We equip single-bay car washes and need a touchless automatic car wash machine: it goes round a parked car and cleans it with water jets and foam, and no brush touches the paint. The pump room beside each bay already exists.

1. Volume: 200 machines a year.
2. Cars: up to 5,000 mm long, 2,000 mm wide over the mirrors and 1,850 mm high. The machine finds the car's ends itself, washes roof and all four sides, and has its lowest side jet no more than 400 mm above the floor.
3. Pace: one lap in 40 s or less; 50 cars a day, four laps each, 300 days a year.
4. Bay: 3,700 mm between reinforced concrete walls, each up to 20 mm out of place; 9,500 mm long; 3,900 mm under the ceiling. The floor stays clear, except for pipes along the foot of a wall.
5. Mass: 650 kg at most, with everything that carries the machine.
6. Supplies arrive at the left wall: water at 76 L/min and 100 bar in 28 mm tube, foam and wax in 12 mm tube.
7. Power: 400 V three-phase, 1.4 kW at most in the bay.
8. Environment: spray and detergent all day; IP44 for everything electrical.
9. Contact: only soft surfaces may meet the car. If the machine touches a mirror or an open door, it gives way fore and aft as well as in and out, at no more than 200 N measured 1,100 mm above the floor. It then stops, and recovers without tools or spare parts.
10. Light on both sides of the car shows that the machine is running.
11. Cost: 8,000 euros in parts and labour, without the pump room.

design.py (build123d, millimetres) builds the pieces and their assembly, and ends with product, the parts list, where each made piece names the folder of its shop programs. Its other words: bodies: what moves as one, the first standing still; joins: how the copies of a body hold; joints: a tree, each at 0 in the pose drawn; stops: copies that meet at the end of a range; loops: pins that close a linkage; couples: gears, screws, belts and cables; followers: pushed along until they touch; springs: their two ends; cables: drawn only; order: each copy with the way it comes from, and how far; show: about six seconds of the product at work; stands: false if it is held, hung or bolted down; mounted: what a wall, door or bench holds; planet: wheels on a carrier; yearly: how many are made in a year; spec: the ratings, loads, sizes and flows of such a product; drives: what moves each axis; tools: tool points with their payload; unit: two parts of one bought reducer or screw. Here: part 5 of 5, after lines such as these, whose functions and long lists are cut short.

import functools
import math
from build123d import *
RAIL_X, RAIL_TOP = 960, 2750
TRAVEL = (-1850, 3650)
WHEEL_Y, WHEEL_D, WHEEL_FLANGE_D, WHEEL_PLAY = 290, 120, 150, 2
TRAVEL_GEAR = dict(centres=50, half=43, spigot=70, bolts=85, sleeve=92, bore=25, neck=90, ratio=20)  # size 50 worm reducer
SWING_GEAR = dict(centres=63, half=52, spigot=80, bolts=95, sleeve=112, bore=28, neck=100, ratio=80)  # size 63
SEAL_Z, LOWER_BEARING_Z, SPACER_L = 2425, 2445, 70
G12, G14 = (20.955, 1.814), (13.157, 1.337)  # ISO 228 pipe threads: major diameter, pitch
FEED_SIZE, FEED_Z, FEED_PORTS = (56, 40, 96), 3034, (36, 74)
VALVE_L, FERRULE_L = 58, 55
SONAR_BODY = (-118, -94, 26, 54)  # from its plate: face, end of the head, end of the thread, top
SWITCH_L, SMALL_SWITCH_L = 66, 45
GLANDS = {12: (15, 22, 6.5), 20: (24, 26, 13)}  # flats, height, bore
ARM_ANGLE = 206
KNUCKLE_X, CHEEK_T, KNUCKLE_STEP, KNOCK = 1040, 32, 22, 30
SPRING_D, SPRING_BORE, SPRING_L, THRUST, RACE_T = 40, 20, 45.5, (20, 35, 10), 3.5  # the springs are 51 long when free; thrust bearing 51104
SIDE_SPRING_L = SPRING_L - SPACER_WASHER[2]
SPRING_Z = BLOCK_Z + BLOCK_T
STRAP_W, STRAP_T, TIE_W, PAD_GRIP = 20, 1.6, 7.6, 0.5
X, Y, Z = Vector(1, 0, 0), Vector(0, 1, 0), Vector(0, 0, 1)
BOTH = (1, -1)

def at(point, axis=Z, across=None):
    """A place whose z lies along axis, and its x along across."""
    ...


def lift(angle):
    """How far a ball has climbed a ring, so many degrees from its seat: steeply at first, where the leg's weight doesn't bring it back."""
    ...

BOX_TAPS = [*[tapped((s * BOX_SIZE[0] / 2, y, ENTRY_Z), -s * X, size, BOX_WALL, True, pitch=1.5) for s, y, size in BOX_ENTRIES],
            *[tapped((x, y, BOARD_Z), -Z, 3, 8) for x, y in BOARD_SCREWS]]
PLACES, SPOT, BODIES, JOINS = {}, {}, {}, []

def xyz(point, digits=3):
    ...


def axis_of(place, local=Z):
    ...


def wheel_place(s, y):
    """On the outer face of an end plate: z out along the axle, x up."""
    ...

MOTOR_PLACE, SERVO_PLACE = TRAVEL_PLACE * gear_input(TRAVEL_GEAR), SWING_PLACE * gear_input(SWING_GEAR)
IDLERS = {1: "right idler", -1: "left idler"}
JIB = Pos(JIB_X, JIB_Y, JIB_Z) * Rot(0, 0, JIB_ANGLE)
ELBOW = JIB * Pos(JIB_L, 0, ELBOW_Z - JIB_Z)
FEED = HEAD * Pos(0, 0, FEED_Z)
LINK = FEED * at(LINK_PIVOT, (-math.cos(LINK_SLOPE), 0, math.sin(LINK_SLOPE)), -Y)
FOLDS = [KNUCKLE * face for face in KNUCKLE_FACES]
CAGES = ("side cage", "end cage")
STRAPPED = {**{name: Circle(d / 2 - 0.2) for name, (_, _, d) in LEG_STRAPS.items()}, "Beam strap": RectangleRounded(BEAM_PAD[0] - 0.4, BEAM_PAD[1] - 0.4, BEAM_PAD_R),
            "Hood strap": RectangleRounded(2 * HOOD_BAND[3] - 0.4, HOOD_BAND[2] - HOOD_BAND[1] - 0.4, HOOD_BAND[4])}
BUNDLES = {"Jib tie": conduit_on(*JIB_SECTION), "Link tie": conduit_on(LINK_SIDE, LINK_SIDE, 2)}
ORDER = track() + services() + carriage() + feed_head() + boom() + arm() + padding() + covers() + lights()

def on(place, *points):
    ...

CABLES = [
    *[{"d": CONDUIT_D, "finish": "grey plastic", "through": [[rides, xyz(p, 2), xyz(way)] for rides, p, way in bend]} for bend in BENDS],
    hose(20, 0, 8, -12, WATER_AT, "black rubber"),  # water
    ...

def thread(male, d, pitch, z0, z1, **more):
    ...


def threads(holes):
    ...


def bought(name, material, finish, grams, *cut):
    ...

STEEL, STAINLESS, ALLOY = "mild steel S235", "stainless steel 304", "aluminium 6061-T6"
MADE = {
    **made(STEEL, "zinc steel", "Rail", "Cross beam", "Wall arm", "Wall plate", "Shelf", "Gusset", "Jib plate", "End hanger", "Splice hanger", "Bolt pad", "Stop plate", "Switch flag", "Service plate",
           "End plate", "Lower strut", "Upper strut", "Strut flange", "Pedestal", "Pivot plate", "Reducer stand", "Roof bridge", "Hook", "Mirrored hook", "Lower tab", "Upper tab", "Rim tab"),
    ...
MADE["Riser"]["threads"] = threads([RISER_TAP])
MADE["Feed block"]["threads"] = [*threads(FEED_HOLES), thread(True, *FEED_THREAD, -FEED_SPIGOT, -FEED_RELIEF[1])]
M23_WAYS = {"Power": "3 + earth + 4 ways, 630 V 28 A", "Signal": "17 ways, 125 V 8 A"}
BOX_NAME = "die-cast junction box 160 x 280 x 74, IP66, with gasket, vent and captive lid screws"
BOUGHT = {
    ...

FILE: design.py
    **{f"{kind} socket": bought(f"M23 panel socket, {ways}, coded, IP67, with thread M20 x 1.5 and cable clamp", "brass", "nickel-plated", 70, thread(True, 20, 1.5, 0, -9), thread(True, 23, 1, 22, 8))
       for kind, ways in M23_WAYS.items()},
    **{f"{kind} plug": bought(f"M23 cable plug, {ways}, coded, IP67", "brass", "nickel-plated", 120, thread(False, 23, 1, 10, 22)) for kind, ways in M23_WAYS.items()},
    **{f"Gland M{size}": bought(f"cable gland M{size} x 1.5, nylon, cable to {bore} mm, IP68", "PA6", "black plastic", size // 2, thread(True, size, 1.5, 0, -7)) for size, (_, _, bore) in GLANDS.items()},
    "Proximity switch": bought("inductive proximity switch M18x1, range 12 mm, 24 V PNP, IP67", "brass", "nickel-plated", 60, thread(True, 18, 1, 0, 6 - SWITCH_L)),
    "Knock switch": bought("inductive proximity switch M8x1, flush, range 1.5 mm, 24 V PNP, IP67, set with thread lock", STAINLESS, "stainless steel", 12, thread(True, 8, 1, 0, 6 - SMALL_SWITCH_L)),
    "Ultrasonic sensor": bought("ultrasonic sensor M30x1.5, range 3.5 m, 24 V, IP67", STAINLESS, "#8a9a78 paint", 260, thread(True, 30, 1.5, SONAR_BODY[2], SONAR_BODY[1])),
    "Junction box": bought(BOX_NAME, "aluminium", "grey paint", 1150, *threads(BOX_TAPS)),
    "Junction box lid": bought(BOX_NAME, "aluminium", "grey paint", 480),
    "Pipe clip": bought("pipe clip 120 mm with stud M10", "PA6-GF30", "black plastic", 90, thread(True, 10, 1.5, 0, -16)),
    "Wall clip": bought("pipe clip 28 mm on a stand-off, with its wall plug", "PA6-GF30", "black plastic", 35),
    # With 100 bar at the pump, 86 reach the nozzles, and they pass 76 L a minute.
    "Top nozzle": bought("flat fan nozzle 1/4 inch, 40 degrees, size 04, 200 bar", "stainless steel 420", "stainless steel", 16, thread(True, *G14, 0, -10)),
    "Fan nozzle": bought("flat fan nozzle 1/4 inch, 50 degrees, size 02, 200 bar", "stainless steel 420", "stainless steel", 16, thread(True, *G14, 0, -10)),
    "Slanting nozzle": bought("flat fan nozzle 1/4 inch, off axis by 35 degrees, size 04, 200 bar", "stainless steel 420", "stainless steel", 16, thread(True, *G14, 0, -10)),
    **{name: bought("cable tie 7.6 x 550, black UV nylon, 540 N", "pa66", "black plastic", 7) for name in BUNDLES},
    **{name: bought(f"cable tie {STRAP_W} x {10 * math.ceil(bundle.wire().length / 10) + 80}, hook-and-loop fabric band, hooks on one face and loops on the other, black nylon", "pa66", "black", 8)
       for name, bundle in STRAPPED.items()},
}


def hinge(name, base, place, **more):
    return {"name": name, "type": "hinge", "on": base, "moves": name, "at": xyz(place.position), "axis": xyz(axis_of(place), 6), **more}


KNOCKS = ("side knock", "end knock")
FIXED_RINGS, MOVING_RINGS, FIRST_BALLS = ("Ramp ring-2", "Ramp ring-3"), ("Ramp ring-1", "Ramp ring-4"), ("Ball-1", "Ball-4")


def breakaway(k, base, moves, way):
    """A ring rises on the balls by twice their own lift; their retainer goes half the way."""
    return [{"name": name, "type": "turn-slide", "on": base, "moves": body, "at": xyz(FOLDS[k].position), "axis": xyz(axis_of(FOLDS[k]) * way, 6),
             "range": {"turn": [-KNOCK * share, KNOCK * share], "slide": [0, round(share * (2 * lift(KNOCK / 2) + 0.5), 1)]}, "holds_by": [ring, FIRST_BALLS[k]]}
            for name, body, share, ring in ((KNOCKS[k], moves, 1, MOVING_RINGS[k]), (CAGES[k], CAGES[k], 0.5, FIXED_RINGS[k]))]


TIP_JET = SPOT[f"Fan nozzle-{len(PLACES['Fan nozzle'])}"]
LAP = (TRAVEL[0] + 500, TRAVEL[1] - 500)  # the arm goes round anticlockwise, so the drag of the rotary union tightens its threads

# Supply, from the cabinet in the pump room through the sockets on the service plate and the conduit:
#   400 V three-phase from the inverter, 1.6 A (peak 2.4): travel motor, by a screened cable of 4 x 1.5 mm2 with earth and a pair for its thermal protector.
#   400 V three-phase from the servo driver, 2.7 A (peak 8): servo motor, by 4 x 1.5 mm2 with earth; its encoder has a cable of its own, 5 V 0.2 A.
#   24 V DC from the cabinet's supply, 3 A: trunk cable to the junction board, which fuses it and feeds the idler's encoder, the home switch and the
#   two limit switches of the travel, the arm's home switch, both ultrasonic sensors, both lights (0.7 A each, by its MOSFET) and, through the slip ring,
#   the two knock switches. Their signals go back by the trunk to the PLC.
#   An earth wire of 6 mm2 joins the carriage to the service plate, which is bonded to the building, as the hangers are.
#   The stop buttons, in the bay and on the cabinet, the limit switches, the knock switches and the servo driver, when the swing takes more than its
#   rated torque, open the safety relay: it stops the pump at once, has both drives ramp down, and a second later drops their contactors.
#   Neither axis has a brake: the rails are level, the inverter holds the carriage against the jets, and the arm's worm locks itself.
product = {
    "name": "Touchless car wash robot",
    "yearly": 200,
    "pieces": {**MADE, **BOUGHT},
    "bodies": BODIES,
    "joins": JOINS,  # screws with no lock of their own are set with thread lock, and pipe threads with sealant; neither is listed
    "joints": [
        {"name": "travel", "type": "slide", "on": "track", "moves": "carriage", "at": [RAIL_X, 0, RAIL_TOP], "axis": [0, 1, 0], "range": list(TRAVEL)},
        {**hinge("swing", "carriage", Pos(0, 0, LOWER_BEARING_Z)), "moves": "arm"},
        hinge("drive axle", "carriage", wheel_place(1, WHEEL_Y)),
        *[hinge(body, "carriage", wheel_place(s, -WHEEL_Y)) for s, body in IDLERS.items()],
        hinge("travel rotor", "carriage", MOTOR_PLACE),
        hinge("swing rotor", "carriage", SERVO_PLACE),
        *breakaway(0, "arm", "knuckle", -1),
        *breakaway(1, "knuckle", "leg", 1),
        hinge("jib", "track", JIB),
        hinge("feed head", "carriage", FEED),
        hinge("link", "feed head", LINK * at((0, 0, 0), X)),
    ],
    "loops": [{"between": ["jib", "link"], "type": "ball", "at": xyz(ELBOW.position), "axis": [0, 0, 1]}],
    "stops": [{"joint": "travel", "at": TRAVEL[0], "between": ["Hook-1", "Buffer-1"]}, {"joint": "travel", "at": TRAVEL[1], "between": ["Mirrored hook-1", "Buffer-2"]},
              *[{"joint": f"{name}.turn", "at": s * KNOCK, "between": [MOVING_RINGS[k], FIXED_RINGS[k]]} for k, name in enumerate(KNOCKS) for s in BOTH]],
    "couples": [
        *[{"follows": body, "drive": "travel", "friction": True, "between": [f"Tyre-{n}", f"Rail-{rail}"]} for body, n, rail in (("drive axle", 1, 1), ("right idler", 2, 1), ("left idler", 4, 3))],
        {"follows": "travel rotor", "drive": "drive axle", "ratio": TRAVEL_GEAR["ratio"], "between": ["Travel worm-1", "Travel worm wheel-1"], "unit": True},
        {"follows": "swing rotor", "drive": "swing", "ratio": SWING_GEAR["ratio"], "between": ["Swing worm-1", "Swing worm wheel-1"], "unit": True},
        *[{"follows": f"{cage}.turn", "drive": f"{name}.turn", "ratio": 0.5, "friction": True, "planet": True, "between": [ball, ring]} for cage, name, ball, ring in zip(CAGES, KNOCKS, FIRST_BALLS, MOVING_RINGS)],
    ],
    "followers": [{"joint": f"{name}.slide", "between": list(pair), "toward": -1} for name, *pair in (*zip(CAGES, FIRST_BALLS, FIXED_RINGS), *zip(KNOCKS, MOVING_RINGS, FIRST_BALLS))],
    "springs": [{"copy": f"{spring} spring-1", "from": [far, xyz(on(FOLDS[k], (0, 0, SPRING_Z))[0])], "to": ["knuckle", xyz(on(FOLDS[k], (0, 0, SPRING_Z + long))[0])]}
                for k, (spring, far, long) in enumerate((("Side", "arm", SIDE_SPRING_L), ("End", "leg", SPRING_L)))],
    # The travel's force is what motor and reducer give; wet tyres pass 280 to 620 N of it, by where the arm stands, and ramps of 1 s need 0.2 of the axle's load
    "drives": [{"joint": "travel", "by": ["Travel motor-1", "Travel motor rotor-1"], "rated": 900, "peak": 1350, "speed": 440, "brake": False},
               {"joint": "swing", "by": ["Servo motor-1", "Servo rotor-1"], "rated": 95, "peak": 190, "speed": 42, "brake": False}],
    "tools": [{"on": f"Fan nozzle-{len(PLACES['Fan nozzle'])}", "at": xyz(TIP_JET.position), "payload_kg": 18}],
    "cables": CABLES,
    "order": ORDER,
    "show": [{"move": {"travel": LAP[0], "swing": 360 - ARM_ANGLE}, "light": True, "seconds": 1}, {"move": {"travel": LAP[1]}, "seconds": 1.6},
             {"move": {"swing": 540 - ARM_ANGLE}, "seconds": 1}, {"move": {"travel": LAP[0]}, "seconds": 1.6}, {"move": {"swing": 720 - ARM_ANGLE}, "seconds": 1}],
    "stands": False,
    "mounted": [name for name in SPOT if name.startswith(("Wall plate", "Jib plate", "Service plate", "Anchor", "Wall clip", "Conduit clip"))],
    "spec": {"grams": 500000,  # a rough figure, about 55 kg low: by volume 250 kg move, and rails, beams, hangers, brackets and boom weigh 305
             "volts": 400, "watts": 1400, "ip": 44, "use": "wet",
             "flows": [{"of": "water", "bar": 100, "bore": 6, "in": xyz(on(FEED, (3 - FEED_SIZE[0] / 2 - VALVE_L, 0, FEED_PORTS[0]))[0]), "out": xyz(on(TIP_JET, (0, 0, -5))[0])}]},
}
